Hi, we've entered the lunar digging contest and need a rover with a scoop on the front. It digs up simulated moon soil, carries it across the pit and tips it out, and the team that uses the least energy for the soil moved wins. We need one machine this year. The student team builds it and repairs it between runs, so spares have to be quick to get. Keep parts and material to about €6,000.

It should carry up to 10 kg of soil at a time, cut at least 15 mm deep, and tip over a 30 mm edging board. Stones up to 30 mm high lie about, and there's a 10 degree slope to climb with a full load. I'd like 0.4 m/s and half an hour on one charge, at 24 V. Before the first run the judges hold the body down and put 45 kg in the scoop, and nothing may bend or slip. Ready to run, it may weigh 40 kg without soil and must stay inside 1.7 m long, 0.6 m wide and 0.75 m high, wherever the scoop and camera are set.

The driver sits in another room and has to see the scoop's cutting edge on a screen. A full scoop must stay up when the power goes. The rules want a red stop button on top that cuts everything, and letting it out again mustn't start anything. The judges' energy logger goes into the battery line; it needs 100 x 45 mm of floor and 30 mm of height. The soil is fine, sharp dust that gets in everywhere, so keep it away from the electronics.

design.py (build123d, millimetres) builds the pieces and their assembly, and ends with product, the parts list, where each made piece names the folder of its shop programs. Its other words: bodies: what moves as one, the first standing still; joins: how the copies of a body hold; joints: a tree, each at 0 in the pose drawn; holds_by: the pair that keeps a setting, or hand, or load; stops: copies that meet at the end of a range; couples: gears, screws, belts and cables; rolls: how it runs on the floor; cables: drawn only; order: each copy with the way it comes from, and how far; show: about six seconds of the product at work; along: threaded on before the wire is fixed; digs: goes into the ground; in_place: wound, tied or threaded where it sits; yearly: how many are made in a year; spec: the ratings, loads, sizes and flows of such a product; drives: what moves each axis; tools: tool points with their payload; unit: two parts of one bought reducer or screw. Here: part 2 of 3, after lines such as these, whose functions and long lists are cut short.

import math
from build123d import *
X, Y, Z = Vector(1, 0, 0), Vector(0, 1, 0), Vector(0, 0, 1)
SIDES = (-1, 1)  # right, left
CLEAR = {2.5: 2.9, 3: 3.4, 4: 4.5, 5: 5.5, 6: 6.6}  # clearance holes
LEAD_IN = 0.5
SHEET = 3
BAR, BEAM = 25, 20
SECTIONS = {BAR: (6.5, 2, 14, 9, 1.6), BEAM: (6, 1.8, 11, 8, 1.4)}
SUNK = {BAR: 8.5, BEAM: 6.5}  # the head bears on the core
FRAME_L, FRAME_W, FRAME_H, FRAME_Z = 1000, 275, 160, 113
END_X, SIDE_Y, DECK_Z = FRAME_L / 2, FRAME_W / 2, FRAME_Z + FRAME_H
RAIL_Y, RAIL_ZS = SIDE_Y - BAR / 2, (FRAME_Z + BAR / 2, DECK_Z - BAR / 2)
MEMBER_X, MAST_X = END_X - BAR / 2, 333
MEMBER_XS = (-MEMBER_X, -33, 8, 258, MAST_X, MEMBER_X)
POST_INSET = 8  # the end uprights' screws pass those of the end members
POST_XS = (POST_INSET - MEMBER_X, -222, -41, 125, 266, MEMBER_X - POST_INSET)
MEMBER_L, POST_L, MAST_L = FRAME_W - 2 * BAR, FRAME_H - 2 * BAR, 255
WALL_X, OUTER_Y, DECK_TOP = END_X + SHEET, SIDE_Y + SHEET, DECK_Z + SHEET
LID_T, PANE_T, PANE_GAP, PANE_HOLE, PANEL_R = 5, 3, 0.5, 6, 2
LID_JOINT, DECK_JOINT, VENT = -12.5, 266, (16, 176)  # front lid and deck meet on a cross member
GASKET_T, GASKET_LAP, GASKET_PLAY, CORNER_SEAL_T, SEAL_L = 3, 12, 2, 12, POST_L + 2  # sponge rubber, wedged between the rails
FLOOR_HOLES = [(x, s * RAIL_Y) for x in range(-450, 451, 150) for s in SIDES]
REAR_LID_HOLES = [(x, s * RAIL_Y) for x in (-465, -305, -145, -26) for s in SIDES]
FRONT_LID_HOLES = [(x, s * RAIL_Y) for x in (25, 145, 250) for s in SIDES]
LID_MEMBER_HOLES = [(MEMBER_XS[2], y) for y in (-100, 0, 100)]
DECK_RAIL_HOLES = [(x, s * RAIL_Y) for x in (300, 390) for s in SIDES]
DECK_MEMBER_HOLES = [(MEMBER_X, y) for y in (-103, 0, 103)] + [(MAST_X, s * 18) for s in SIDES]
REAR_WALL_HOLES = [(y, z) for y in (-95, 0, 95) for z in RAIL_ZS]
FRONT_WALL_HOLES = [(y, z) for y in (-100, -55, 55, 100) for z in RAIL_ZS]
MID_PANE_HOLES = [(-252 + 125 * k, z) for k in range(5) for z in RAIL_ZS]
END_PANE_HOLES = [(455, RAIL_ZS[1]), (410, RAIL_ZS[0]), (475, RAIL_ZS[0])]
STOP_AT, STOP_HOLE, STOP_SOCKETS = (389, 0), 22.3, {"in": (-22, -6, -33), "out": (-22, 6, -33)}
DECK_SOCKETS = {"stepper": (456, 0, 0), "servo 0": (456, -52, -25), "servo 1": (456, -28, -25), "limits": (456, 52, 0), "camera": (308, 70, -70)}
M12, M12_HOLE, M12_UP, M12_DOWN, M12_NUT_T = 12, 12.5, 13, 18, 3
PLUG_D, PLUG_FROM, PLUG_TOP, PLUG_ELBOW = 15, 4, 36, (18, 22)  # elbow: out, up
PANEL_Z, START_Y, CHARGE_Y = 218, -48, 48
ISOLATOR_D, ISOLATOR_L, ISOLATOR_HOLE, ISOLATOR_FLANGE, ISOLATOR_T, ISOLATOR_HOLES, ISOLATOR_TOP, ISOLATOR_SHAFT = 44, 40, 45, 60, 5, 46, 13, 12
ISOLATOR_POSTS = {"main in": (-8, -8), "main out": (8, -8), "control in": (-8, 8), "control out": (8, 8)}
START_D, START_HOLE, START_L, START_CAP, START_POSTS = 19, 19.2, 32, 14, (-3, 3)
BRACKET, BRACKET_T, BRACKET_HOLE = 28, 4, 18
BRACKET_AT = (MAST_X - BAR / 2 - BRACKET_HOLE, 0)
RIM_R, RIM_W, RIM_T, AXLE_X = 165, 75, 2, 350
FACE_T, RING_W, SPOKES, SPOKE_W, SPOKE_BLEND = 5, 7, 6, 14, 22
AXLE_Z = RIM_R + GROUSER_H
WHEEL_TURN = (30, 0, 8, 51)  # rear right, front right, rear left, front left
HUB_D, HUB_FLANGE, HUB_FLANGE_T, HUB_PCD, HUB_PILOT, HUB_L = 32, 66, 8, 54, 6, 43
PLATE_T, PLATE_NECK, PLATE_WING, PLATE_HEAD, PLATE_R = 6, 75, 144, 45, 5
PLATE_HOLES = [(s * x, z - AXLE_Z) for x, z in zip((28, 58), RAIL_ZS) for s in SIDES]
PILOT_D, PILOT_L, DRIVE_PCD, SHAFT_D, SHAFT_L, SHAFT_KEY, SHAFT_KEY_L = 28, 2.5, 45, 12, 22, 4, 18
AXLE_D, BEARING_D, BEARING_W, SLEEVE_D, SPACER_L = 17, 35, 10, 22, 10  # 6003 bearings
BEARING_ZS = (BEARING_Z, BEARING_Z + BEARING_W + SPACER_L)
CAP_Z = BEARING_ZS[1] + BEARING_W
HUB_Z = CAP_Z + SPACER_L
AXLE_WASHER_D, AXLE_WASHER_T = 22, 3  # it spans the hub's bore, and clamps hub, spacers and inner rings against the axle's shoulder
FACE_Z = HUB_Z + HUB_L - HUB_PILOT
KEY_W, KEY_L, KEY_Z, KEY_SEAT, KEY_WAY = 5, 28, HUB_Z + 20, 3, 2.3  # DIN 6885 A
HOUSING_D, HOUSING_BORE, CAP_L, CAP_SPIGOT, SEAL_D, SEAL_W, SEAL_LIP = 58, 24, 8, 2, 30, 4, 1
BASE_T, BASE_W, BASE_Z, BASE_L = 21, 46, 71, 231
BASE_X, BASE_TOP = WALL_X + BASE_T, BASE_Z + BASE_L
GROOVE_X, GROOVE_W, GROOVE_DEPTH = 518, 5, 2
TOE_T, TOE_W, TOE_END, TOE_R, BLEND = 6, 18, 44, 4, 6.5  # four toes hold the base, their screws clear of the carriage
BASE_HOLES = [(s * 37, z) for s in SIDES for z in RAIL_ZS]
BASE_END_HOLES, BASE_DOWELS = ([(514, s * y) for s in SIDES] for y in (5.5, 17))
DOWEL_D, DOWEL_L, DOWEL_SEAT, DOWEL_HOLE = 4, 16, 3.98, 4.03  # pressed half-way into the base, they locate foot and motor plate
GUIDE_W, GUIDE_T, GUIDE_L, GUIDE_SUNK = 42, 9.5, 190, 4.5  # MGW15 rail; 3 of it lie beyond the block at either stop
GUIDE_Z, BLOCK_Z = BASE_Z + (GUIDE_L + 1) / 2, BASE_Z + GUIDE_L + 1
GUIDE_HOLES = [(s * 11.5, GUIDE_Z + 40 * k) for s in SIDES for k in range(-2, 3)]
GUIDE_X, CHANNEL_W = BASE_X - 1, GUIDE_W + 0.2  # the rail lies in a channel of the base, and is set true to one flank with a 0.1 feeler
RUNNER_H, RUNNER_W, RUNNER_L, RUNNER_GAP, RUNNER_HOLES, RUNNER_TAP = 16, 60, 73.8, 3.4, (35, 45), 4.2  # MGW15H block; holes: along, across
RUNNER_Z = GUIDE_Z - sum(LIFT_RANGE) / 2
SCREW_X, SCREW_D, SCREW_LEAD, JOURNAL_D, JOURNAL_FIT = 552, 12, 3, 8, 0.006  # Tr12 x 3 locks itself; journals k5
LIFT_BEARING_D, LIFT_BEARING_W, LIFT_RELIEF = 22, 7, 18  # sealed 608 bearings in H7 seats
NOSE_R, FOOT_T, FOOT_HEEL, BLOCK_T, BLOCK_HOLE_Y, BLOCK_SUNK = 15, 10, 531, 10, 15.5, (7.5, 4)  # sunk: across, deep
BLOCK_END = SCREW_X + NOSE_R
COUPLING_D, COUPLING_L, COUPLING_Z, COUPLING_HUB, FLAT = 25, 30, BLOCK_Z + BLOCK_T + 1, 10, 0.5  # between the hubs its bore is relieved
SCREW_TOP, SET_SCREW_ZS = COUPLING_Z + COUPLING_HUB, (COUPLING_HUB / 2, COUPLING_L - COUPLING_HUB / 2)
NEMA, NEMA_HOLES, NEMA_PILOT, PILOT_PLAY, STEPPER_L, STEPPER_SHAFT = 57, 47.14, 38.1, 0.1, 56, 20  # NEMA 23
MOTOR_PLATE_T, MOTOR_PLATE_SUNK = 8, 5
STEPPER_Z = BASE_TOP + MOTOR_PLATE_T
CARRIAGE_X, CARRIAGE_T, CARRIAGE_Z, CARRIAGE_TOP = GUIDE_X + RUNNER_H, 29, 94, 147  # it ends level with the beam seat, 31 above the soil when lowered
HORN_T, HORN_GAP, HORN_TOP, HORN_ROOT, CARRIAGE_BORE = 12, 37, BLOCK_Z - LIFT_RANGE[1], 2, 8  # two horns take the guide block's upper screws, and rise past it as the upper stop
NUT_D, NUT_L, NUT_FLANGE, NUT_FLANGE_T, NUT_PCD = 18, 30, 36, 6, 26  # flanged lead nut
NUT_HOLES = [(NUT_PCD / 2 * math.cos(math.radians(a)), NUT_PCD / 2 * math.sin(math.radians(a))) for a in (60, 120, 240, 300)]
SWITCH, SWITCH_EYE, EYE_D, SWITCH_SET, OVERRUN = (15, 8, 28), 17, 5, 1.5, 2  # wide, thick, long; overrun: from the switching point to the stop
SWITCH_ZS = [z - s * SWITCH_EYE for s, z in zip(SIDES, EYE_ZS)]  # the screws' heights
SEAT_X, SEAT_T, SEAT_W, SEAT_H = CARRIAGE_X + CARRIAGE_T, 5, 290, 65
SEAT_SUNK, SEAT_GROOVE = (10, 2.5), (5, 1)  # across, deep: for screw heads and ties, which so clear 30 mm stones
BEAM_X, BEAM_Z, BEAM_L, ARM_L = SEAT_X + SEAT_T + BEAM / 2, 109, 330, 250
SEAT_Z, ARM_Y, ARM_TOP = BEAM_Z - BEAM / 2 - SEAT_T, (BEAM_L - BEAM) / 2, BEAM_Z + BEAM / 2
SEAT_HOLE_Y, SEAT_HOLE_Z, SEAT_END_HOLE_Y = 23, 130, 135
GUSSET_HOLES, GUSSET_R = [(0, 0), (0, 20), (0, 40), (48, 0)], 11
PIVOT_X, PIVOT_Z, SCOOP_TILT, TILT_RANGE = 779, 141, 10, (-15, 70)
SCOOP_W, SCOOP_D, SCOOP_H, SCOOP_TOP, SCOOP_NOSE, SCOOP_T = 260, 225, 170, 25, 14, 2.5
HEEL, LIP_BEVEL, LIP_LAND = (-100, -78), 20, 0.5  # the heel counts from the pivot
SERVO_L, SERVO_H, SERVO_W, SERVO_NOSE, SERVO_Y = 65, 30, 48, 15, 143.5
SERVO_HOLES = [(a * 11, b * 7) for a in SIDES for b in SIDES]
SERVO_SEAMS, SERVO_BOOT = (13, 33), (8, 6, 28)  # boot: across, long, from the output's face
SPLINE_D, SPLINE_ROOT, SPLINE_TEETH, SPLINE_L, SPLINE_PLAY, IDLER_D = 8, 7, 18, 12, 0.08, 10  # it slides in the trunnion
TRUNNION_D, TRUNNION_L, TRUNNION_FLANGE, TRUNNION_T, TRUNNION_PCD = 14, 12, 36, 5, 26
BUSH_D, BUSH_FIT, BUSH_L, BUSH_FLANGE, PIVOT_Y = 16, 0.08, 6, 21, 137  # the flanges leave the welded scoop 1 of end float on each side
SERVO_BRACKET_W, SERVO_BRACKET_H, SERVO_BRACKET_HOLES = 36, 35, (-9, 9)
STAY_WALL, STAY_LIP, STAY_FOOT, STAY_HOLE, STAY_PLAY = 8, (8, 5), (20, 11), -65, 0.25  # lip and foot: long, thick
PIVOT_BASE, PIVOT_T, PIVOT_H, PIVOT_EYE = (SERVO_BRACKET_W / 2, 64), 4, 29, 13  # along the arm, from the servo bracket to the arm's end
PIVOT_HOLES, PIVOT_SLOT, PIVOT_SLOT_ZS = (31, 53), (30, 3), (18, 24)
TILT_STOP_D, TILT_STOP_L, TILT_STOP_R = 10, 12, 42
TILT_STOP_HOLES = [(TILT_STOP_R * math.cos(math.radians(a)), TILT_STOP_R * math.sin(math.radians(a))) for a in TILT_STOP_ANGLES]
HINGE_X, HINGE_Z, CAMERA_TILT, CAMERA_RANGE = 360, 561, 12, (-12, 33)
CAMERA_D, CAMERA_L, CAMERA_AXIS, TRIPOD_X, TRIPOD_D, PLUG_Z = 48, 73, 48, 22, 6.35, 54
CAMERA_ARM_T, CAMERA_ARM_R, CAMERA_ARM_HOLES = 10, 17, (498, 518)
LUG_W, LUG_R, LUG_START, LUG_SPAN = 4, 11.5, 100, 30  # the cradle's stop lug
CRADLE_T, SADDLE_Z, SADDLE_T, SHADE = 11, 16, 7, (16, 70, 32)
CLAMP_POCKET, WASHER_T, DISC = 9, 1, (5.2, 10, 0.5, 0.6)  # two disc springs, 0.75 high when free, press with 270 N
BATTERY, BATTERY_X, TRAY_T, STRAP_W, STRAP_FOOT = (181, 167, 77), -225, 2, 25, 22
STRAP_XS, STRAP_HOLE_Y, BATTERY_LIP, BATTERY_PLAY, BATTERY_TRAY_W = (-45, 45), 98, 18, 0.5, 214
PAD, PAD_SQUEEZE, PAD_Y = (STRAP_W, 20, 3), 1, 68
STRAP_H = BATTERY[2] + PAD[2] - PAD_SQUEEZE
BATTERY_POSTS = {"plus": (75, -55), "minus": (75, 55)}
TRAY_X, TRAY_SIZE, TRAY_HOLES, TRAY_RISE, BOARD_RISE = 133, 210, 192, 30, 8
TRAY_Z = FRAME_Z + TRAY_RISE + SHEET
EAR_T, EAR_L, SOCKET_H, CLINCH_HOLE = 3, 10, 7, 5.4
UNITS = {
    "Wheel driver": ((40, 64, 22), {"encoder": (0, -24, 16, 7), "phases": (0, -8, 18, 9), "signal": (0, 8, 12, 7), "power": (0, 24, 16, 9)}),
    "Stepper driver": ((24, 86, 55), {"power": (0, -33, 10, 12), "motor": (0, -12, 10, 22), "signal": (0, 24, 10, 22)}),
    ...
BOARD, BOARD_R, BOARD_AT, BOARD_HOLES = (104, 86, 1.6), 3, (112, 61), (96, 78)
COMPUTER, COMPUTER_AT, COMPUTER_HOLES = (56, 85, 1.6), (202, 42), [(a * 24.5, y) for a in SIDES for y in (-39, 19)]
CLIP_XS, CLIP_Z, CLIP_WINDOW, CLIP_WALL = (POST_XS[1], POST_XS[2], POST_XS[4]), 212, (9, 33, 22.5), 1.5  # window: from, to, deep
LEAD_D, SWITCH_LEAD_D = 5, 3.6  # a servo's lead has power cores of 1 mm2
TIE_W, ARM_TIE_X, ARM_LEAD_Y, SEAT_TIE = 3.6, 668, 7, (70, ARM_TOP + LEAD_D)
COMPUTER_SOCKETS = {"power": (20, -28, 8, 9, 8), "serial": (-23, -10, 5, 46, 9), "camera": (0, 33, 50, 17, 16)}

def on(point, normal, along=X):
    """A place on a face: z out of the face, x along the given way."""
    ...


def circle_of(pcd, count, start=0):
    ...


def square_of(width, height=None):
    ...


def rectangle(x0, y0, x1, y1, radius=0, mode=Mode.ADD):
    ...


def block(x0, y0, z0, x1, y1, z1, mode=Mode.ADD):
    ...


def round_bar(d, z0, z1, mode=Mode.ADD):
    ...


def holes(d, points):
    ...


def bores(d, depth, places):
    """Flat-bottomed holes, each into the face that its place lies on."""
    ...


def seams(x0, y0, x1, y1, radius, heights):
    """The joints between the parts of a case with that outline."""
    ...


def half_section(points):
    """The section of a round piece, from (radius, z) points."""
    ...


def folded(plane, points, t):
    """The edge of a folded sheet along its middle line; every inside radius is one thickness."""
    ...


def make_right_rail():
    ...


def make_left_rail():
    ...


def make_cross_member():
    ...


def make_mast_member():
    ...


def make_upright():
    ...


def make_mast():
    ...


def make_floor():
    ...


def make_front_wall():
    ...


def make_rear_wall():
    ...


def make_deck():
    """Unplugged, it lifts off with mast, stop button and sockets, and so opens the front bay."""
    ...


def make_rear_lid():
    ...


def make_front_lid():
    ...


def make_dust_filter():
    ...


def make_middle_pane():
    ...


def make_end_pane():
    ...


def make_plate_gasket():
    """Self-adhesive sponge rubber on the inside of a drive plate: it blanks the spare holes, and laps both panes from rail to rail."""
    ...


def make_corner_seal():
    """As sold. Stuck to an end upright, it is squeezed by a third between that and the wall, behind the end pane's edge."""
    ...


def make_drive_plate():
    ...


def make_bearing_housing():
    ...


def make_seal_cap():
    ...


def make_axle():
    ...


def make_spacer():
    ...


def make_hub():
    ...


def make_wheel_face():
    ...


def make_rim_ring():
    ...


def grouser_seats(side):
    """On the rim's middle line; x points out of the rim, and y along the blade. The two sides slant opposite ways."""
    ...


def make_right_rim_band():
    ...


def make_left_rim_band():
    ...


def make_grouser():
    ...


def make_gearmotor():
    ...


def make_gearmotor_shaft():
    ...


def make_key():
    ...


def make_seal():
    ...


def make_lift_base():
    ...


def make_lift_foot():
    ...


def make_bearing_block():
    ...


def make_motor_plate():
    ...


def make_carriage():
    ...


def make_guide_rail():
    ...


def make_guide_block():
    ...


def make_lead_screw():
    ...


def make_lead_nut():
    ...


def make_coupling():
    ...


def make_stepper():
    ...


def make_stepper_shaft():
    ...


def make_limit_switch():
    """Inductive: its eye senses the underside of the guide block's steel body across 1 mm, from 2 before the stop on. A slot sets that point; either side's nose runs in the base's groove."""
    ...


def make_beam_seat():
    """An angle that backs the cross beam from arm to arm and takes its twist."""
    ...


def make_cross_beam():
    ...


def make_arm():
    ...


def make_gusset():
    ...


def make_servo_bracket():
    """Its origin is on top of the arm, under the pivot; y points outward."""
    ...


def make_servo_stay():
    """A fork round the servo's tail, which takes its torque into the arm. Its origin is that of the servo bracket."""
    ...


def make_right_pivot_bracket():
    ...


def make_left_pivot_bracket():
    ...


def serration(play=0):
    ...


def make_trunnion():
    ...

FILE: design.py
def make_servo():
    """Its origin is on the output's axis, in the output's face; z points outward."""
    tail, (boot, long, at) = SERVO_NOSE - SERVO_L, SERVO_BOOT
    with BuildPart() as part:
        with BuildSketch():
            rectangle(tail, -SERVO_H / 2, SERVO_NOSE, SERVO_H / 2, 3)
        extrude(amount=SERVO_W)
        seams(tail, -SERVO_H / 2, SERVO_NOSE, SERVO_H / 2, 3, SERVO_SEAMS)
        with Locations(on((tail, 0, at), -X, Y)):
            Cylinder(boot / 2, 2 * long)
        round_bar(IDLER_D, SERVO_W, SERVO_W + SHEET)
        round_bar(SPLINE_D + 0.06, 0, 10, Mode.SUBTRACT)
        bores(3, 6, [Pos(x, y, SERVO_W) for x, y in SERVO_HOLES])
    return part.part


def make_servo_output():
    with BuildPart() as part:
        with BuildSketch():
            Polygon(*serration(SPLINE_PLAY), align=None)
        extrude(amount=-SPLINE_L)
        round_bar(SPLINE_D, 0, 10)
    return part.part


def make_scoop_shell():
    """Floor, back and top flange, from the heel."""
    t, half = SCOOP_T, SCOOP_W / 2 - SCOOP_T
    run = (t - LIP_LAND) / math.tan(math.radians(LIP_BEVEL))
    with BuildPart() as part:
        extrude(folded(Plane.XZ, [(SCOOP_D, t / 2), (t / 2, t / 2), (t / 2, SCOOP_H - t / 2), (SCOOP_TOP, SCOOP_H - t / 2)], t), half, both=True)
        with BuildSketch(Plane.XZ):
            Polygon((SCOOP_D, LIP_LAND), (SCOOP_D, t), (SCOOP_D - run, t), align=None)
        extrude(amount=half, both=True, mode=Mode.SUBTRACT)
    return part.part


def make_scoop_side():
    with BuildPart() as part:
        with BuildSketch() as side:
            Polygon((0, 0), (SCOOP_D, 0), (SCOOP_D, SCOOP_NOSE), (SCOOP_TOP, SCOOP_H), (0, SCOOP_H), align=None)
            fillet(side.vertices().group_by(Axis.X)[0], 2 * SCOOP_T)
            holes(CLEAR[5], [(x - HEEL[0], y - HEEL[1]) for x, y in TILT_STOP_HOLES])
            holes(CLEAR[4], [(x - HEEL[0], y - HEEL[1]) for x, y in circle_of(TRUNNION_PCD, 4, 45)])
        extrude(amount=SCOOP_T)
    return part.part


# Camera; its pieces, except the tripod screw, have their origin on the hinge

def make_camera_arm():
    back, front, low = MAST_X - BAR / 2 - HINGE_X, MAST_X + BAR / 2 - HINGE_X, CAMERA_ARM_HOLES[0] - 10 - HINGE_Z
    with BuildPart() as part:
        with BuildSketch():
            Polygon((back, low), (front, low), (front, -48), (12, -12), (-10, 12), (back + 4, -16), (back + 10, -23), (back + 8, -30), (back, -34), align=None)
            Circle(CAMERA_ARM_R)
            holes(CLEAR[5], [(0, 0), *[(MAST_X - HINGE_X, z - HINGE_Z) for z in CAMERA_ARM_HOLES]])
            with BuildLine() as track:
                CenterArc((0, 0), LUG_R, LUG_START - CAMERA_TILT - CAMERA_RANGE[1] + 1, LUG_SPAN + CAMERA_RANGE[1] - CAMERA_RANGE[0] - 2)
            SlotArc(track.wire(), LUG_W + 0.5, mode=Mode.SUBTRACT)
        extrude(amount=CAMERA_ARM_T)
    return part.part


def make_camera_cradle():
    half, top, (deep, wide, high) = BAR / 2, CAMERA_AXIS + CAMERA_D / 2 + 1, SHADE
    with BuildPart() as part:
        with BuildSketch(Plane.XZ):
            Circle(CRADLE_T)
            rectangle(-CRADLE_T, 0, 0, top)
            rectangle(-CRADLE_T, SADDLE_Z, TRIPOD_X + 10, SADDLE_Z + SADDLE_T)
            Polygon((0, 0), (CRADLE_T, 0), (CRADLE_T + 3, SADDLE_Z), (0, SADDLE_Z), align=None)
            holes(CLEAR[5], [(0, 0)])
        extrude(amount=half, both=True)
        with BuildSketch(Plane.XZ):
            rectangle(-CRADLE_T, top - 1, deep - CRADLE_T, top + high, 2)
        extrude(amount=wide / 2, both=True)
        with BuildSketch(Plane.XZ.offset(-half)):
            with BuildLine() as lug:
                CenterArc((0, 0), LUG_R, LUG_START, LUG_SPAN)
            SlotArc(lug.wire(), LUG_W)
        extrude(amount=-5)
        with BuildSketch(Plane.XZ.offset(half)):
            RegularPolygon(4.15, 6, major_radius=False)
        extrude(amount=-CLAMP_POCKET, mode=Mode.SUBTRACT)
        bores(6.8, SADDLE_T, [Pos(TRIPOD_X, 0, SADDLE_Z + SADDLE_T)])  # 1/4-20 tripod screw
        bores(14, CRADLE_T, [on((0, 0, PLUG_Z), X, Y)])
    return part.part


def make_camera():
    r, seat = CAMERA_D / 2, SADDLE_Z + SADDLE_T
    with BuildPart() as part:
        with BuildSketch(Plane.XZ):
            with Locations((0, CAMERA_AXIS)):
                Polygon((0, 0), (CAMERA_L - 5, 0), (CAMERA_L - 6, r - 10), (CAMERA_L - 2, r - 4), (CAMERA_L, r - 3), (CAMERA_L, r + 2), (CAMERA_L - 9, r + 2), (CAMERA_L - 10, r), (6, r), (2, r - 2), (0, r - 6), align=None)
        revolve(axis=Axis((0, 0, CAMERA_AXIS), X))
        block(TRIPOD_X - 10, -9, seat, TRIPOD_X + 10, 9, seat + 6)
        with Locations(on((-14, 0, PLUG_Z), X, Y)):
            Cylinder(6, 28)
        bores(TRIPOD_D, 8, [on((TRIPOD_X, 0, seat), -Z)])
    return part.part


def make_tripod_screw():
    with BuildPart() as part:
        with BuildSketch():
            RegularPolygon(6.5, 12)
        extrude(amount=28)
        round_bar(TRIPOD_D, -SADDLE_T - 6, 0)
    return part.part


# Electrics

def make_battery_tray():
    end = (BATTERY[0] + TRAY_T) / 2 + BATTERY_PLAY
    with BuildPart() as part:
        extrude(folded(Plane.XZ, [(-end, BATTERY_LIP), (-end, TRAY_T / 2), (end, TRAY_T / 2), (end, BATTERY_LIP)], TRAY_T), BATTERY_TRAY_W / 2, both=True)
        bores(CLEAR[4], TRAY_T, [Pos(x, s * STRAP_HOLE_Y, TRAY_T) for x in STRAP_XS for s in SIDES])
    return part.part


def make_battery_strap():
    side, top = (BATTERY[1] + TRAY_T) / 2 + BATTERY_PLAY, STRAP_H + TRAY_T / 2
    half = [(side + STRAP_FOOT, TRAY_T / 2), (side, TRAY_T / 2), (side, top)]
    with BuildPart() as part:
        extrude(folded(Plane.YZ, half + [(-y, z) for y, z in half[::-1]], TRAY_T), STRAP_W / 2, both=True)
        bores(CLEAR[4], TRAY_T, [Pos(0, s * STRAP_HOLE_Y, TRAY_T) for s in SIDES])
    return part.part


def make_battery_pad():
    with BuildPart() as part:
        Box(*PAD, align=(Align.CENTER, Align.CENTER, Align.MAX))
    return part.part


def make_electronics_tray():
    with BuildPart() as part:
        with BuildSketch():
            rectangle(TRAY_X - TRAY_SIZE / 2, -TRAY_SIZE / 2, TRAY_X + TRAY_SIZE / 2, TRAY_SIZE / 2, 6)
            holes(CLEAR[4], TRAY_POSTS)
            for d, points in TRAY_DRILLED.items():
                holes(d, points)
        extrude(amount=SHEET)
    return part.part


def make_control_board():
    with BuildPart() as part:
        with BuildSketch():
            RectangleRounded(*BOARD[:2], BOARD_R)
            holes(3.2, square_of(*BOARD_HOLES))
        extrude(amount=BOARD[2])
    return part.part


def make_battery():
    with BuildPart() as part:
        Box(*BATTERY, align=(Align.CENTER, Align.CENTER, Align.MIN))
        fillet(part.edges(), 3)
        with Locations(*[(x, y, BATTERY[2]) for x, y in BATTERY_POSTS.values()]):
            Cylinder(7, 2 * SOCKET_H)
    return part.part


def ear_holes(kind):
    return [(0, s * (UNITS[kind][0][1] + EAR_L) / 2) for s in SIDES]


def make_unit(kind):
    """A boxed unit with two ears, and keyed sockets on top."""
    (wide, long, high), sockets = UNITS[kind]
    with BuildPart() as part:
        with BuildSketch():
            RectangleRounded(wide, long + 2 * EAR_L, 3)
            holes(CLEAR[4], ear_holes(kind))
        extrude(amount=EAR_T)
        with BuildSketch():
            RectangleRounded(wide, long, 2)
        extrude(amount=high)
        for x, y, w, d in sockets.values():
            block(x - w / 2, y - d / 2, high, x + w / 2, y + d / 2, high + SOCKET_H)
            block(x + w / 2, y - 1, high, x + w / 2 + 1, y + 1, high + SOCKET_H)
    return part.part


def make_computer():
    with BuildPart() as part:
        with BuildSketch():
            RectangleRounded(*COMPUTER[:2], 3)
            holes(2.7, COMPUTER_HOLES)
        extrude(amount=COMPUTER[2])
        for x, y, w, d, h in COMPUTER_SOCKETS.values():
            block(x - w / 2, y - d / 2, COMPUTER[2], x + w / 2, y + d / 2, COMPUTER[2] + h)
        for x in range(-14, 14, 5):
            block(x, -26, COMPUTER[2], x + 2, 10, 12)
    return part.part


def make_stop_body():
    with BuildPart() as part:
        round_bar(28, 0, 23)
        chamfer(part.edges().sort_by(Axis.Z)[-1], 1)
        round_bar(22, -18, 0)
        round_bar(16, 8, 23, Mode.SUBTRACT)
    return part.part


def make_stop_head():
    with BuildPart() as part:
        with BuildSketch(Plane.XZ):
            with BuildLine():
                Polyline((0, 42), (0, 8), (8, 8), (8, 26), (13, 26), (21, 33), (21, 37))
                RadiusArc((21, 37), (0, 42), -46)
            make_face()
        revolve(axis=Axis.Z)
    return part.part


def make_stop_contacts():
    with BuildPart() as part:
        block(-15, -19, -40, 15, 19, 0)
        for x, y, z in STOP_SOCKETS.values():
            block(x, y - 4, z - 4, 0, y + 4, z + 4)
        bores(22, 17, [Pos(0, 0, 0)])
    return part.part


def make_isolator():
    """It goes in from outside; its origin is on the wall."""
    with BuildPart() as part:
        with BuildSketch():
            RectangleRounded(ISOLATOR_FLANGE, ISOLATOR_FLANGE, 6)
            holes(CLEAR[4], square_of(ISOLATOR_HOLES))
        extrude(amount=ISOLATOR_T)
        round_bar(ISOLATOR_D, -ISOLATOR_L, ISOLATOR_TOP)
        chamfer([part.edges().sort_by(Axis.Z)[end] for end in (0, -1)], 1)
        with Locations(*[(x, y, -ISOLATOR_L) for x, y in ISOLATOR_POSTS.values()]):
            Cylinder(5, 2 * SOCKET_H)
        round_bar(ISOLATOR_SHAFT, 0, ISOLATOR_TOP, Mode.SUBTRACT)
    return part.part


def make_isolator_key():
    """It comes out only when turned off, and so locks the rover off."""
    with BuildPart() as part:
        round_bar(ISOLATOR_SHAFT, 0, ISOLATOR_TOP)
        with BuildSketch(Plane.YZ):
            rectangle(-20, ISOLATOR_TOP, 20, ISOLATOR_TOP + 20, 5)
            holes(6, [(12, ISOLATOR_TOP + 12)])
        extrude(amount=4, both=True)
    return part.part


def make_start_switch():
    """It goes in from outside; its origin is on the wall."""
    with BuildPart() as part:
        round_bar(START_D + 3, 0, 2)
        chamfer(part.edges().sort_by(Axis.Z)[-1], 1)
        round_bar(START_D, -START_L / 2, 0)
        round_bar(START_D - 2, -START_L, 0)
        with Locations(*[(x, 0, -START_L) for x in START_POSTS]):
            Box(4, 6, 2 * SOCKET_H)
        round_bar(START_CAP, -6, 2, Mode.SUBTRACT)
    return part.part


def make_start_button():
    with BuildPart() as part:
        round_bar(START_CAP, -6, 2)
        chamfer(part.edges().sort_by(Axis.Z)[-1], LEAD_IN)
    return part.part


# Standard parts

HEADS = {"ISO4762": {2.5: (4.5, 2.5, 2), 3: (5.5, 3, 2.5), 4: (7, 4, 3), 5: (8.5, 5, 4)},  # across, high, key
         "ISO7380": {3: (5.7, 1.65, 2), 4: (7.6, 2.2, 2.5), 5: (9.5, 2.75, 3), 6: (10.5, 3.3, 4)}}


def make_screw(standard, m, length):
    d, k, key = HEADS[standard][m]
    crown = [(d / 2, 0.9 * k), (0.45 * d, k)] if standard == "ISO4762" else [(d / 2, 0.15 * k), (0.45 * d, 0.4 * k), (0.35 * d, 0.75 * k), (0.2 * d, k)]
    with BuildPart() as part:
        revolve(half_section([(0, -length), (0.38 * m, -length), (m / 2, 0.12 * m - length), (m / 2, 0), (d / 2, 0), *crown, (0, k)]), Axis.Z)
        with BuildSketch(Plane.XY.offset(k)):
            RegularPolygon(key / 2, 6, major_radius=False)
        extrude(amount=-0.55 * k, mode=Mode.SUBTRACT)
    return part.part


def make_set_screw():
    with BuildPart() as part:
        revolve(half_section([(0, -8), (1.55, -8), (2, -7.5), (2, 0), (0, 0)]), Axis.Z)
        with BuildSketch():
            RegularPolygon(1, 6, major_radius=False)
        extrude(amount=-3, mode=Mode.SUBTRACT)
    return part.part


def make_ring(bore, outside, width):
    with BuildPart() as part:
        round_bar(outside, 0, width)
        Hole(bore / 2)
    return part.part


def make_nut(m, flats, high):
    with BuildPart() as part:
        with BuildSketch():
            RegularPolygon(flats / 2, 6, major_radius=False)
            Circle(m / 2, mode=Mode.SUBTRACT)
        extrude(amount=high)
    return part.part


def make_lock_nut():
    with BuildPart() as part:
        add(make_nut(5, 8, 4.7))
        revolve(half_section([(2.5, 4.7), (3.75, 4.7), (3.2, 6.2), (2.5, 6.2)]), Axis.Z)
    return part.part


def make_clinch_nut():
    with BuildPart() as part:
        round_bar(7.9, 0, 2)
        round_bar(CLINCH_HOLE, -0.9, 0)
        Hole(2)
    return part.part


def make_slot_nut(size):
    """Its origin is on the bar's face; x runs along the slot. A sprung plunger bears on the bar's core and keeps it where it is put."""
    slot, lip, chamber, core, _ = SECTIONS[size]
    with BuildPart() as part:
        block(-5, 1.5 - chamber / 2, -lip, 5, chamber / 2 - 1.5, -lip - size / 8)
        block(-5, 0.15 - slot / 2, -lip, 5, slot / 2 - 0.15, -0.5)
        with Locations((3.8, 0, -lip)):
            Cylinder(1, (size - core) / 2 - lip, align=(Align.CENTER, Align.CENTER, Align.MAX))
        Hole(2.5)
    return part.part


def make_standoff(m, high):
    return make_nut(m, {2.5: 5, 3: 5.5, 4: 7}[m], high)


def make_bush():
    with BuildPart() as part:
        round_bar(BUSH_FLANGE, -1, 0)
        round_bar(BUSH_D + BUSH_FIT, 0, BUSH_L - 1)
        Hole(TRUNNION_D / 2 + 0.02)
    return part.part


def make_corner_bracket():
    with BuildPart() as part:
        with BuildSketch(Plane.XZ):
            Polygon((0, 0), (0, BRACKET), (-BRACKET_T, BRACKET), (-BRACKET, BRACKET_T), (-BRACKET, 0), align=None)
        extrude(amount=10, both=True)
        block(-BRACKET, -7, BRACKET_T, -BRACKET_T, 7, BRACKET, Mode.SUBTRACT)
        bores(CLEAR[5], BRACKET_T, [Pos(-BRACKET_HOLE, 0, BRACKET_T), on((0, 0, BRACKET_HOLE), X, Y)])
    return part.part


def make_dowel():
    with BuildPart() as part:
        round_bar(DOWEL_D, 0, DOWEL_L)
        chamfer(part.edges().filter_by(GeomType.CIRCLE), 0.4)
    return part.part


def make_disc_spring():
    bore, outside, t, high = DISC
    with BuildPart() as part:
        revolve(half_section([(bore / 2, high - t), (outside / 2, 0), (outside / 2, t), (bore / 2, high)]), Axis.Z)
    return part.part


def make_deck_socket():
    """It goes in from below, with its leads on; its origin is on top of the deck."""
    with BuildPart() as part:
        with BuildSketch(Plane.XY.offset(-SHEET)):
            RegularPolygon(8.5, 6, major_radius=False)
        extrude(amount=-4)
        round_bar(M12, -M12_DOWN, M12_UP)
        chamfer(part.edges().sort_by(Axis.Z)[-1], LEAD_IN)
    return part.part


def coupling_ring():
    round_bar(PLUG_D, PLUG_FROM, M12_UP + 3)
    round_bar(M12, PLUG_FROM, M12_UP, Mode.SUBTRACT)


def make_straight_plug():
    with BuildPart() as part:
        coupling_ring()
        revolve(half_section([(0, M12_UP + 3), (6, M12_UP + 3), (6, PLUG_TOP - 10), (3.5, PLUG_TOP), (0, PLUG_TOP)]), Axis.Z)
    return part.part


def make_charge_cap():
    with BuildPart() as part:
        coupling_ring()
        chamfer(part.edges().sort_by(Axis.Z)[-1], 1)
    return part.part


def make_angled_plug():
    out, up = PLUG_ELBOW
    with BuildPart() as part:
        coupling_ring()
        round_bar(M12, M12_UP + 3, up + 6)
        fillet(part.edges().sort_by(Axis.Z)[-1], 1)
        with BuildSketch(Plane.YZ):
            with Locations((0, up)):
                Circle(4.5)
        extrude(amount=out)
    return part.part


def make_cable_clip():
    """Its origin is on the upright's face, at its screw; x points up."""
    low, high, deep = CLIP_WINDOW
    with BuildPart() as part:
        with BuildSketch(Plane.XZ):
            rectangle(low - CLIP_WALL, 0, high + CLIP_WALL, deep + CLIP_WALL, 3)
            rectangle(-7, 0, high, SHEET)
            rectangle(low, CLIP_WALL, high, deep, CLIP_WALL, Mode.SUBTRACT)
        extrude(amount=5, both=True)
        bores(CLEAR[5], SHEET, [Pos(0, 0, SHEET)])
    return part.part


def tie(plane, inside, head):
    """A cable tie drawn tight round an outline, its head on the point given."""
    with BuildPart() as part:
        with BuildSketch(plane):
            Polygon(*inside, align=None)
            offset(amount=1)
            with Locations(head):
                Rectangle(4, 4)
            Polygon(*inside, align=None, mode=Mode.SUBTRACT)
        extrude(amount=TIE_W / 2, both=True)
    return part.part


def make_arm_tie():
    h, top = BEAM / 2, BEAM / 2 + LEAD_D + 0.2
    return tie(Plane.YZ, [(-h, -h), (h, -h), (h, top), (ARM_LEAD_Y - LEAD_D / 2, top), (-h, h)], (-h - 2, 0))


def make_beam_tie():
    deep, top, low = SEAT_T + BEAM, SEAT_T + BEAM + LEAD_D + 0.2, SEAT_GROOVE[1]
    return tie(Plane.XZ, [(0, low), (deep, low), (deep, deep), (SEAT_T + LEAD_D + 1, top), (0, top)], (deep + 2, deep / 2))


# Places

CORNERS = [on((x, s * SIDE_Y, AXLE_Z), Y * s, X * -s) for s in SIDES for x in (-AXLE_X, AXLE_X)]
FACING = [at * Rot(0, 0, 180 * (at.position.X * at.position.Y > 0)) for at in CORNERS]  # motor sockets toward the nearer end
PLATES = [at * Pos(0, 0, PLATE_T) * Rot(0, 180, 0) if at.position.X * at.position.Y > 0 else at for at in CORNERS]
WHEELS = [at * Rot(0, 0, turn) for at, turn in zip(CORNERS, WHEEL_TURN)]
RIM_Z = FACE_Z + FACE_T - RIM_W / 2
GROUSERS = [at * Pos(0, 0, RIM_Z) * seat * Pos(0, 0, -SHEET / 2) for k, at in enumerate(WHEELS) for seat in grouser_seats(SIDES[k // 2])]
MEMBERS = [Pos(x, 0, z) * Rot(0, 0, 90) for z in RAIL_ZS for x in MEMBER_XS if (x, z) != (MAST_X, RAIL_ZS[1])]
SCOOP = Pos(PIVOT_X, 0, PIVOT_Z) * Rot(0, -SCOOP_TILT, 0)
TRUNNIONS = [SCOOP * on((0, s * SCOOP_W / 2, 0), Y * s) for s in SIDES]
SERVOS = [on((PIVOT_X, s * SERVO_Y, PIVOT_Z), Y * s) for s in SIDES]
GUSSETS = [Pos(BEAM_X, -ARM_Y, ARM_TOP), Pos(BEAM_X, ARM_Y, ARM_TOP + SHEET) * Rot(180, 0, 0)]
TILT_STOPS = [SCOOP * on((x, s * SCOOP_W / 2, z), Y * s) for s in SIDES for x, z in TILT_STOP_HOLES]
SERVO_MOUNTS = [at * Pos(x, y, SERVO_W + SHEET) for at in SERVOS for x, y in SERVO_HOLES]
SWITCH_SEATS = [on((GROOVE_X, BASE_W / 2, z), Y) for z in SWITCH_ZS]
SWITCHES = [SWITCH_SEATS[0], SWITCH_SEATS[1] * Pos(0, 0, SWITCH[1]) * Rot(180, 0, 0)]
PORTS = {name: Pos(x, y, DECK_TOP) * Rot(0, 0, turn) for name, (x, y, turn) in DECK_SOCKETS.items()}
ISOLATOR, START, CHARGE = (on((-WALL_X, y, PANEL_Z), -X, -Y) for y in (0, START_Y, CHARGE_Y))
WALL_CLINCHES = [(y, PANEL_Z + z) for y, z in square_of(ISOLATOR_HOLES)]
CORNER_SEALS = [on((end * (END_X - POST_INSET / 2), s * RAIL_Y, FRAME_Z + FRAME_H / 2), X * end, Z) for end in SIDES for s in SIDES]
CAMERA = Pos(HINGE_X, 0, HINGE_Z) * Rot(0, CAMERA_TILT, 0)
CLAMP = on((HINGE_X, BAR / 2 + CAMERA_ARM_T, HINGE_Z), Y)
BLOCK_HOLES = [(s * BLOCK_HOLE_Y, BLOCK_Z + BLOCK_T / 2) for s in SIDES]
CARRIAGE_HOLES = [(y, RUNNER_Z + z) for z, y in square_of(*RUNNER_HOLES)]
SEAT_HOLES = [(s * SEAT_HOLE_Y, z) for z in (BEAM_Z, SEAT_HOLE_Z) for s in SIDES]
SEAT_END_HOLES = [(s * SEAT_END_HOLE_Y, BEAM_Z) for s in SIDES]
SEAT_TIE_HOLES = [(s * SEAT_TIE[0], SEAT_TIE[1]) for s in SIDES]

DRIVERS = [Pos(x, s * 50, FRAME_Z) * Rot(0, 0, 90 - 90 * s) for s in SIDES for x in (-430, 430)]
STEPPER_DRIVER, MAIN_FUSE, CONTACTOR, LOGGER = Pos(295, 0, FRAME_Z), Pos(-109, -60, FRAME_Z), Pos(-71, -60, FRAME_Z), Pos(-88, 52, FRAME_Z)
FUSE_BLOCK, CONVERTERS, INERTIAL = Pos(68, -42, TRAY_Z), {"Servo converter": Pos(130, -60, TRAY_Z), "Logic converter": Pos(192, -60, TRAY_Z)}, Pos(145, 0, TRAY_Z) * Rot(0, 0, 90)
FLOOR_UNITS = [*[("Wheel driver", at) for at in DRIVERS], ("Stepper driver", STEPPER_DRIVER), ("Main fuse", MAIN_FUSE), ("Contactor", CONTACTOR), ("Energy logger", LOGGER)]
TRAY_UNITS = [("Fuse block", FUSE_BLOCK), *CONVERTERS.items(), ("Inertial sensor", INERTIAL)]
FLOOR_EARS, TRAY_EARS = ([at * Pos(x, y, EAR_T) for kind, at in units for x, y in ear_holes(kind)] for units in (FLOOR_UNITS, TRAY_UNITS))
TRAY_POSTS = [(TRAY_X + x, y) for x, y in square_of(TRAY_HOLES)]
BOARD_POSTS = [(BOARD_AT[0] + x, BOARD_AT[1] + y) for x, y in square_of(*BOARD_HOLES)]
COMPUTER_POSTS = [(COMPUTER_AT[0] + x, COMPUTER_AT[1] + y) for x, y in COMPUTER_HOLES]
STRAP_HOLES = [(BATTERY_X + x, s * STRAP_HOLE_Y) for x in STRAP_XS for s in SIDES]
FLOOR_CLINCHES = [(at.position.X, at.position.Y) for at in FLOOR_EARS] + STRAP_HOLES
TRAY_CLINCHES = [(at.position.X, at.position.Y) for at in TRAY_EARS]
TRAY_DRILLED = {CLINCH_HOLE: TRAY_CLINCHES, CLEAR[3]: BOARD_POSTS, CLEAR[2.5]: COMPUTER_POSTS}
BOARD_Z = TRAY_Z + BOARD_RISE

# Places on the bars' faces where a screw meets a slot nut
FLOOR_NUTS = [on((x, y, FRAME_Z), -Z) for x, y in FLOOR_HOLES]
LID_NUTS = [Pos(x, y, DECK_Z) for x, y in REAR_LID_HOLES + FRONT_LID_HOLES] + [on((x, y, DECK_Z), Z, Y) for x, y in LID_MEMBER_HOLES]
DECK_NUTS = [Pos(x, y, DECK_Z) for x, y in DECK_RAIL_HOLES] + [on((x, y, DECK_Z), Z, Y) for x, y in DECK_MEMBER_HOLES]
WALL_NUTS = [on((s * END_X, y, z), X * s, Y) for s, points in zip(SIDES, (REAR_WALL_HOLES, FRONT_WALL_HOLES)) for y, z in points]

PANE_NUTS = [on((x, s * SIDE_Y, z), Y * s) for s in SIDES for x, z in MID_PANE_HOLES + [(end * x, z) for end in SIDES for x, z in END_PANE_HOLES]]
PLATE_NUTS = [at * Pos(x, y) for at in CORNERS for x, y in PLATE_HOLES]
BASE_NUTS = [on((END_X, y, z), X, Y) for y, z in BASE_HOLES]
MAST_NUTS = [on((MAST_X - BAR / 2, 0, DECK_TOP + BRACKET_HOLE), -X, Z), *[on((MAST_X, BAR / 2, z), Y, Z) for z in CAMERA_ARM_HOLES]]
CLIP_NUTS = [on((x, s * (SIDE_Y - BAR), CLIP_Z), Y * -s, Z) for s in SIDES for x in CLIP_XS]
FRAME_NUTS = CLIP_NUTS + FLOOR_NUTS + LID_NUTS + DECK_NUTS + WALL_NUTS + PANE_NUTS + PLATE_NUTS + BASE_NUTS + MAST_NUTS
GUSSET_NUTS = [on((BEAM_X + x, s * (ARM_Y - y), ARM_TOP), Z, X if x else Y) for s in SIDES for x, y in GUSSET_HOLES[1:]]
SHELF_NUTS = [on(Vector(BEAM_X, y, z) + way * BEAM / 2, way, Y) for way in (-Z, -X) for y, z in SEAT_END_HOLES]
SERVO_NUTS, PIVOT_NUTS, STAY_NUTS = ([Pos(PIVOT_X + x, s * ARM_Y, ARM_TOP) for s in SIDES for x in xs] for xs in (SERVO_BRACKET_HOLES, PIVOT_HOLES, [STAY_HOLE]))
CORNER_NUTS = [on((BEAM_X, s * ARM_Y, ARM_TOP), Z, Y) for s in SIDES]
BEAM_NUTS = GUSSET_NUTS + CORNER_NUTS + SHELF_NUTS + SERVO_NUTS + PIVOT_NUTS + STAY_NUTS


def under(points, top):
    """Places beneath a sheet whose top lies at that height."""
    return [on((x, y, top - SHEET), -Z) for x, y in points]


def base_ends(points):
    return [on((x, y, z), way) for z, way in ((BASE_Z, -Z), (BASE_TOP, Z)) for x, y in points]


def over(places, grip):
    return [at * Pos(0, 0, grip) for at in places]


HEAD_IN, BEAM_HEAD_IN = BAR / 2 - SUNK[BAR], BEAM / 2 - SUNK[BEAM]
CAP, BUTTON, BLACK, BRIGHT = "ISO4762", "ISO7380", "blackened steel", "stainless steel"
# Screws: standard, thread, length, finish, places
SCREWS = {
    "Upright screw": (CAP, 5, 30, BLACK, [on((x, s * RAIL_Y, z + way * HEAD_IN), Z * way) for s in SIDES for z, way in zip(RAIL_ZS, SIDES) for x in POST_XS]),
    "Member screw": (CAP, 5, 30, BLACK, [on((x, s * (RAIL_Y + HEAD_IN), z), Y * s) for s in SIDES for z in RAIL_ZS for x in MEMBER_XS]),
    "Mast screw": (CAP, 5, 16, BLACK, [on((MAST_X, 0, DECK_Z), -Z)]),
    "Floor screw": (BUTTON, 5, 10, BLACK, over(FLOOR_NUTS, SHEET)),
    "Wall screw": (BUTTON, 5, 10, BLACK, over(WALL_NUTS, SHEET)),
    "Deck screw": (BUTTON, 5, 10, BLACK, over(DECK_NUTS, SHEET)),
    "Pane screw": (BUTTON, 5, 10, BLACK, over(PANE_NUTS, PANE_T)),
    "Lid screw": (BUTTON, 5, 12, BRIGHT, over(LID_NUTS, LID_T)),
    "Plate screw": (BUTTON, 5, 12, BRIGHT, over(PLATE_NUTS, PLATE_T)),
    "Housing screw": (CAP, 5, 70, BRIGHT, [at * Pos(x, y, CAP_Z + CAP_L) for at in CORNERS for x, y in circle_of(DRIVE_PCD, 4, 45)]),
    "Axle screw": (BUTTON, 6, 16, BRIGHT, over(WHEELS, HUB_Z + HUB_L + AXLE_WASHER_T)),
    "Wheel screw": (BUTTON, 5, 12, BLACK, [at * Pos(x, y, FACE_Z + FACE_T) for at in WHEELS for x, y in circle_of(HUB_PCD, SPOKES)]),
    "Base screw": (BUTTON, 5, 16, BLACK, over(BASE_NUTS, SHEET + TOE_T)),
    "Guide screw": (CAP, 4, 12, BLACK, [on((GUIDE_X + GUIDE_T - GUIDE_SUNK, y, z), X, Y) for y, z in GUIDE_HOLES]),
    "Foot screw": (BUTTON, 5, 20, BLACK, [on((x, y, BASE_Z - FOOT_T), -Z) for x, y in BASE_END_HOLES]),
    "Block screw": (CAP, 4, 50, BLACK, [on((BLOCK_END - BLOCK_SUNK[1], y, z), X, Y) for y, z in BLOCK_HOLES]),
    "Motor plate screw": (CAP, 5, 12, BLACK, [Pos(x, y, STEPPER_Z - MOTOR_PLATE_SUNK) for x, y in BASE_END_HOLES]),
    "Stepper screw": (CAP, 4, 12, BLACK, [Pos(SCREW_X + x, y, STEPPER_Z + 5) for x, y in square_of(NEMA_HOLES)]),
    "Switch screw": (CAP, 4, 20, BLACK, over(SWITCH_SEATS, SWITCH[1])),
    "Carriage screw": (CAP, 4, 16, BLACK, [on((CARRIAGE_X + HORN_T, y, z), X, Y) for y, z in CARRIAGE_HOLES]),
    "Flange screw": (CAP, 4, 14, BLACK, [Pos(SCREW_X + x, y, CARRIAGE_TOP + NUT_FLANGE_T) for x, y in NUT_HOLES]),
    "Beam screw": (CAP, 5, 30, BLACK, [on((BEAM_X + BEAM_HEAD_IN, y, z), X, Y) for y, z in SEAT_HOLES[:2]]),
    "Seat screw": (BUTTON, 5, 16, BRIGHT, [on((SEAT_X + SEAT_T, y, z), X, Y) for y, z in SEAT_HOLES[2:]]),
    "Shelf screw": (BUTTON, 5, 8, BLACK, over(SHELF_NUTS, SEAT_T - SEAT_SUNK[1])),
    "Arm screw": (CAP, 5, 25, BLACK, [on((BEAM_X - BEAM_HEAD_IN, s * ARM_Y, BEAM_Z), -X, Y) for s in SIDES]),
    "Gusset screw": (BUTTON, 5, 8, BLACK, over(GUSSET_NUTS + CORNER_NUTS, SHEET)),
    "Servo bracket screw": (BUTTON, 5, 8, BLACK, over(SERVO_NUTS, SHEET)),
    "Stay screw": (BUTTON, 5, 16, BLACK, over(STAY_NUTS, STAY_FOOT[1])),
    "Pivot screw": (BUTTON, 5, 8, BRIGHT, over(PIVOT_NUTS, PIVOT_T)),
    "Servo screw": (BUTTON, 3, 8, BRIGHT, over(SERVO_MOUNTS, WASHER_T / 2)),
    "Scoop screw": (BUTTON, 4, 8, BRIGHT, [at * on((x, y, -SCOOP_T), -Z) for at in TRUNNIONS for x, y in circle_of(TRUNNION_PCD, 4, 45)]),
    "Tilt stop screw": (BUTTON, 5, 12, BRIGHT, [at * on((0, 0, -SCOOP_T), -Z) for at in TILT_STOPS]),
    "Corner screw": (BUTTON, 5, 10, BRIGHT, over(MAST_NUTS[:1], BRACKET_T)),
    "Corner bolt": (BUTTON, 5, 14, BRIGHT, [Pos(*BRACKET_AT, DECK_TOP + BRACKET_T)]),
    "Camera arm screw": (BUTTON, 5, 16, BLACK, over(MAST_NUTS[1:], CAMERA_ARM_T)),
    "Clamp screw": (CAP, 5, 35, BLACK, over([CLAMP], WASHER_T + 2 * DISC[3])),
    "Clip screw": (BUTTON, 5, 10, BLACK, over(CLIP_NUTS, SHEET)),
    "Floor unit screw": (BUTTON, 4, 8, BRIGHT, FLOOR_EARS),
    "Tray unit screw": (BUTTON, 4, 8, BRIGHT, TRAY_EARS),
    "Isolator screw": (BUTTON, 4, 12, BRIGHT, [on((-WALL_X - ISOLATOR_T, y, z), -X, Y) for y, z in WALL_CLINCHES]),
    "Strap screw": (BUTTON, 4, 10, BRIGHT, [Pos(x, y, FRAME_Z + 2 * TRAY_T) for x, y in STRAP_HOLES]),
    "Tray screw": (BUTTON, 4, 8, BRIGHT, [Pos(x, y, TRAY_Z) for x, y in TRAY_POSTS]),
    "Standoff screw": (BUTTON, 4, 8, BRIGHT, under(TRAY_POSTS, FRAME_Z)),
    "Board screw": (CAP, 3, 6, BRIGHT, [Pos(x, y, BOARD_Z + BOARD[2]) for x, y in BOARD_POSTS] + under(BOARD_POSTS, TRAY_Z)),
    "Computer screw": (CAP, 2.5, 6, BRIGHT, [Pos(x, y, BOARD_Z + COMPUTER[2]) for x, y in COMPUTER_POSTS] + under(COMPUTER_POSTS, TRAY_Z)),
}


def placed(piece, places):
    return [at * piece for at in places]


def screws(name):
    return placed(make_screw(*SCREWS[name][:3]), SCREWS[name][4])


if __name__ == "__main__":
    assembly = Compound(children=[
        *placed(make_right_rail(), [Pos(0, -RAIL_Y, RAIL_ZS[1]), Pos(0, RAIL_Y, RAIL_ZS[0]) * Rot(180, 0, 0)]),  # Right rail
        *placed(make_left_rail(), [Pos(0, -RAIL_Y, RAIL_ZS[0]) * Rot(180, 0, 0), Pos(0, RAIL_Y, RAIL_ZS[1])]),  # Left rail
        *placed(make_upright(), [Pos(x, s * RAIL_Y, FRAME_Z + FRAME_H / 2) * Rot(0, 90, 0) for s in SIDES for x in POST_XS]),  # Upright
        *placed(make_cross_member(), MEMBERS),  # Cross member
        Pos(MAST_X, 0, RAIL_ZS[1]) * Rot(0, 0, 90) * make_mast_member(),  # Mast member-1
        *placed(make_slot_nut(BAR), FRAME_NUTS),  # Frame nut
        Pos(0, 0, FRAME_Z - SHEET) * make_floor(),  # Floor-1
        on((-WALL_X, 0, 0), X, Y) * make_rear_wall(),  # Rear wall-1
        on((END_X, 0, 0), X, Y) * make_front_wall(),  # Front wall-1
        Pos(0, 0, DECK_Z) * make_deck(),  # Deck-1
        Pos(0, 0, DECK_Z) * make_rear_lid(),  # Rear lid-1
        Pos(0, 0, DECK_Z) * make_front_lid(),  # Front lid-1
        Pos(LID_JOINT, 0, DECK_Z) * make_dust_filter(),  # Dust filter-1
        *placed(make_middle_pane(), [on((0, y, 0), -Y) for y in (-SIDE_Y, OUTER_Y)]),  # Middle pane
        *placed(make_end_pane(), [on((0, s * (SIDE_Y + PANE_T / 2) + end * PANE_T / 2, 0), Y * -end, X * end) for s in SIDES for end in SIDES]),  # End pane
        *placed(make_corner_seal(), CORNER_SEALS),  # Corner seal
        *placed(make_drive_plate(), PLATES),  # Drive plate
        *placed(make_plate_gasket(), over(CORNERS, -GASKET_T)),  # Plate gasket
        *placed(make_gearmotor(), FACING),  # Gearmotor
        *placed(make_gearmotor_shaft(), WHEELS),  # Gearmotor shaft
        *placed(make_bearing_housing(), CORNERS),  # Bearing housing
        *placed(make_seal_cap(), over(CORNERS, CAP_Z)),  # Seal cap
        *placed(make_seal(), over(CORNERS, CAP_Z + CAP_L - SEAL_LIP - SEAL_W)),  # Seal
        *placed(make_ring(23.3, BEARING_D, BEARING_W), [at * Pos(0, 0, z) for at in CORNERS for z in BEARING_ZS]),  # Wheel bearing outer
        *placed(make_ring(AXLE_D, 22.8, BEARING_W), [at * Pos(0, 0, z) for at in WHEELS for z in BEARING_ZS]),  # Wheel bearing inner
        *placed(make_axle(), WHEELS),  # Axle
        *placed(make_spacer(), [at * Pos(0, 0, z + BEARING_W) for at in WHEELS for z in BEARING_ZS]),  # Spacer
        *placed(make_key(), [at * Pos(AXLE_D / 2 - KEY_SEAT, 0, KEY_Z) for at in WHEELS]),  # Key
        *placed(make_hub(), over(WHEELS, HUB_Z)),  # Hub
        *placed(make_ring(CLEAR[6], AXLE_WASHER_D, AXLE_WASHER_T), over(WHEELS, HUB_Z + HUB_L)),  # Axle washer
        *placed(make_wheel_face(), over(WHEELS, FACE_Z)),  # Wheel face
        *placed(make_right_rim_band(), over(WHEELS[:2], RIM_Z)),  # Right rim band
        *placed(make_left_rim_band(), over(WHEELS[2:], RIM_Z)),  # Left rim band
        *placed(make_rim_ring(), over(WHEELS, RIM_Z - RIM_W / 2)),  # Rim ring
        *placed(make_grouser(), GROUSERS),  # Grouser
        Pos() * make_lift_base(),  # Lift base-1
        *placed(make_dowel(), over(base_ends(BASE_DOWELS), -DOWEL_L / 2)),  # Dowel
        on((GUIDE_X, 0, GUIDE_Z), X, Z) * make_guide_rail(),  # Guide rail-1
        on((GUIDE_X, 0, RUNNER_Z), X, Z) * make_guide_block(),  # Guide block-1
        Pos(SCREW_X, 0, BASE_Z) * make_lift_foot(),  # Lift foot-1
        Pos(SCREW_X, 0, BLOCK_Z) * Rot(180, 0, 0) * make_bearing_block(),  # Bearing block-1
        *placed(make_ring(13, LIFT_BEARING_D, LIFT_BEARING_W), [Pos(SCREW_X, 0, z) for z in (BASE_Z - LIFT_BEARING_W, BLOCK_Z)]),  # Lift bearing outer
        *placed(make_ring(JOURNAL_D, 12.5, LIFT_BEARING_W), [Pos(SCREW_X, 0, z) for z in (BASE_Z - LIFT_BEARING_W, BLOCK_Z)]),  # Lift bearing inner
        Pos(SCREW_X, 0, 0) * make_lead_screw(),  # Lead screw-1
        Pos(SCREW_X, 0, CARRIAGE_TOP) * make_lead_nut(),  # Lead nut-1
        Pos() * make_carriage(),  # Carriage-1
        Pos(SCREW_X, 0, COUPLING_Z) * make_coupling(),  # Coupling-1
        *placed(make_set_screw(), [on((SCREW_X + JOURNAL_D / 2 - FLAT + 8, 0, COUPLING_Z + z), X, Y) for z in SET_SCREW_ZS]),  # Set screw
        Pos(SCREW_X, 0, STEPPER_Z) * make_motor_plate(),  # Motor plate-1
        Pos(SCREW_X, 0, STEPPER_Z) * make_stepper(),  # Stepper-1
        Pos(SCREW_X, 0, STEPPER_Z) * make_stepper_shaft(),  # Stepper shaft-1
        *placed(make_limit_switch(), SWITCHES),  # Limit switch
        Pos(SEAT_X, 0, SEAT_Z) * make_beam_seat(),  # Beam seat-1
        Pos(BEAM_X, 0, BEAM_Z) * Rot(0, 0, 90) * make_cross_beam(),  # Cross beam-1
        *placed(make_arm(), [Pos(BEAM_X + (BEAM + ARM_L) / 2, s * ARM_Y, BEAM_Z) for s in SIDES]),  # Arm
        *placed(make_slot_nut(BEAM), BEAM_NUTS),  # Beam nut
        *placed(make_gusset(), GUSSETS),  # Gusset
        *placed(make_servo_bracket(), [Pos(PIVOT_X, s * ARM_Y, ARM_TOP) * Rot(0, 0, 90 - 90 * s) for s in SIDES]),  # Servo bracket
        *placed(make_servo_stay(), [Pos(PIVOT_X, s * ARM_Y, ARM_TOP) for s in SIDES]),  # Servo stay
        *placed(make_arm_tie(), [Pos(ARM_TIE_X, s * ARM_Y, BEAM_Z) * Rot(0, 0, 90 - 90 * s) for s in SIDES]),  # Arm tie
        *placed(make_beam_tie(), [Pos(SEAT_X, y, SEAT_Z) for y, _ in SEAT_TIE_HOLES]),  # Beam tie
        Pos(PIVOT_X, -ARM_Y, ARM_TOP) * make_right_pivot_bracket(),  # Right pivot bracket-1
        Pos(PIVOT_X, ARM_Y, ARM_TOP) * make_left_pivot_bracket(),  # Left pivot bracket-1
        *placed(make_bush(), over(SERVOS, PIVOT_Y - SERVO_Y)),  # Bush
        *placed(make_servo(), SERVOS),  # Servo
        *placed(make_ring(3.2, 7, WASHER_T / 2), SERVO_MOUNTS),  # Servo washer
        *placed(make_servo_output(), over(TRUNNIONS, SERVO_Y - SCOOP_W / 2)),  # Servo output
        *placed(make_trunnion(), TRUNNIONS),  # Trunnion
        SCOOP * Pos(HEEL[0], 0, HEEL[1]) * make_scoop_shell(),  # Scoop shell-1
        *placed(make_scoop_side(), [SCOOP * on((HEEL[0], y, HEEL[1]), -Y) for y in (SCOOP_T - SCOOP_W / 2, SCOOP_W / 2)]),  # Scoop side
        *placed(make_ring(5, TILT_STOP_D, TILT_STOP_L), TILT_STOPS),  # Tilt stop
        Pos(MAST_X, 0, DECK_TOP + MAST_L / 2) * Rot(0, -90, 0) * make_mast(),  # Mast-1
        Pos(MAST_X - BAR / 2, 0, DECK_TOP) * make_corner_bracket(),  # Corner bracket-1
        on((*BRACKET_AT, DECK_Z), -Z) * make_lock_nut(),  # Lock nut-1
        on((HINGE_X, BAR / 2 + CAMERA_ARM_T, HINGE_Z), -Y) * make_camera_arm(),  # Camera arm-1
        CAMERA * make_camera_cradle(),  # Camera cradle-1
        CAMERA * on((0, CLAMP_POCKET - BAR / 2, 0), -Y) * make_lock_nut(),  # Clamp nut-1
        CLAMP * make_ring(5.3, 10, WASHER_T),  # Clamp washer-1
        *placed(make_disc_spring(), [CLAMP * Pos(0, 0, WASHER_T + DISC[3]) * Rot(turn, 0, 0) for turn in (180, 0)]),  # Disc spring
        CAMERA * make_camera(),  # Camera-1
        CAMERA * on((TRIPOD_X, 0, SADDLE_Z), -Z) * make_tripod_screw(),  # Tripod screw-1
        Pos(*STOP_AT, DECK_TOP) * make_stop_body(),  # Stop switch-1
        Pos(*STOP_AT, DECK_TOP) * make_stop_head(),  # Stop button-1
        Pos(*STOP_AT, DECK_Z) * make_stop_contacts(),  # Stop contacts-1
        *placed(make_deck_socket(), PORTS.values()),  # Deck socket
        *placed(make_nut(M12, PLUG_D, M12_NUT_T), [*PORTS.values(), CHARGE]),  # Socket nut
        PORTS["stepper"] * make_straight_plug(),  # Straight plug-1
        *placed(make_angled_plug(), [at for name, at in PORTS.items() if name != "stepper"]),  # Angled plug
        ISOLATOR * make_isolator(),  # Isolator-1
        ISOLATOR * make_isolator_key(),  # Isolator key-1
        START * make_start_switch(),  # Start switch-1
        START * make_start_button(),  # Start button-1
        START * Pos(0, 0, -SHEET - M12_NUT_T) * make_nut(START_D, 22, M12_NUT_T),  # Start nut-1
        CHARGE * make_deck_socket(),  # Charge socket-1
        CHARGE * make_charge_cap(),  # Charge cap-1
        Pos(BATTERY_X, 0, FRAME_Z) * make_battery_tray(),  # Battery tray-1
        Pos(BATTERY_X, 0, FRAME_Z + TRAY_T) * make_battery(),  # Battery-1
        *placed(make_battery_strap(), [Pos(BATTERY_X + x, 0, FRAME_Z + TRAY_T) for x in STRAP_XS]),  # Battery strap
        *placed(make_battery_pad(), [Pos(BATTERY_X + x, s * PAD_Y, FRAME_Z + TRAY_T + STRAP_H) for x in STRAP_XS for s in SIDES]),  # Battery pad
        *placed(make_clinch_nut(), under(FLOOR_CLINCHES, FRAME_Z) + under(TRAY_CLINCHES, TRAY_Z) + [on((-END_X, y, z), X, Y) for y, z in WALL_CLINCHES]),  # Clinch nut
        *placed(make_cable_clip(), CLIP_NUTS),  # Cable clip
        *placed(make_unit("Wheel driver"), DRIVERS),  # Wheel driver
        STEPPER_DRIVER * make_unit("Stepper driver"),  # Stepper driver-1
        MAIN_FUSE * make_unit("Main fuse"),  # Main fuse-1
        CONTACTOR * make_unit("Contactor"),  # Contactor-1
        LOGGER * make_unit("Energy logger"),  # Energy logger-1
        *placed(make_standoff(4, TRAY_RISE), [Pos(x, y, FRAME_Z) for x, y in TRAY_POSTS]),  # Tray standoff
        Pos(0, 0, TRAY_Z - SHEET) * make_electronics_tray(),  # Electronics tray-1
        FUSE_BLOCK * make_unit("Fuse block"),  # Fuse block-1
        CONVERTERS["Servo converter"] * make_unit("Servo converter"),  # Servo converter-1
        CONVERTERS["Logic converter"] * make_unit("Logic converter"),  # Logic converter-1
        INERTIAL * make_unit("Inertial sensor"),  # Inertial sensor-1
        *placed(make_standoff(3, BOARD_RISE), [Pos(x, y, TRAY_Z) for x, y in BOARD_POSTS]),  # Board standoff
        Pos(*BOARD_AT, BOARD_Z) * make_control_board(),  # Control board-1
        *placed(make_standoff(2.5, BOARD_RISE), [Pos(x, y, TRAY_Z) for x, y in COMPUTER_POSTS]),  # Computer standoff
        Pos(*COMPUTER_AT, BOARD_Z) * make_computer(),  # Computer-1
        *screws("Upright screw"),  # Upright screw
        *screws("Member screw"),  # Member screw
        *screws("Mast screw"),  # Mast screw
        *screws("Floor screw"),  # Floor screw
        *screws("Wall screw"),  # Wall screw
        *screws("Deck screw"),  # Deck screw
        *screws("Pane screw"),  # Pane screw
        *screws("Lid screw"),  # Lid screw
        *screws("Plate screw"),  # Plate screw
        *screws("Housing screw"),  # Housing screw
        *screws("Axle screw"),  # Axle screw
        *screws("Wheel screw"),  # Wheel screw
        *screws("Base screw"),  # Base screw
        *screws("Guide screw"),  # Guide screw
        *screws("Foot screw"),  # Foot screw
        *screws("Block screw"),  # Block screw
        *screws("Motor plate screw"),  # Motor plate screw
        *screws("Stepper screw"),  # Stepper screw
        *screws("Switch screw"),  # Switch screw
        *screws("Carriage screw"),  # Carriage screw
        *screws("Flange screw"),  # Flange screw
        *screws("Beam screw"),  # Beam screw
        *screws("Seat screw"),  # Seat screw
        *screws("Shelf screw"),  # Shelf screw
        *screws("Arm screw"),  # Arm screw
        *screws("Gusset screw"),  # Gusset screw
        *screws("Servo bracket screw"),  # Servo bracket screw
        *screws("Stay screw"),  # Stay screw
        *screws("Pivot screw"),  # Pivot screw
        *screws("Servo screw"),  # Servo screw
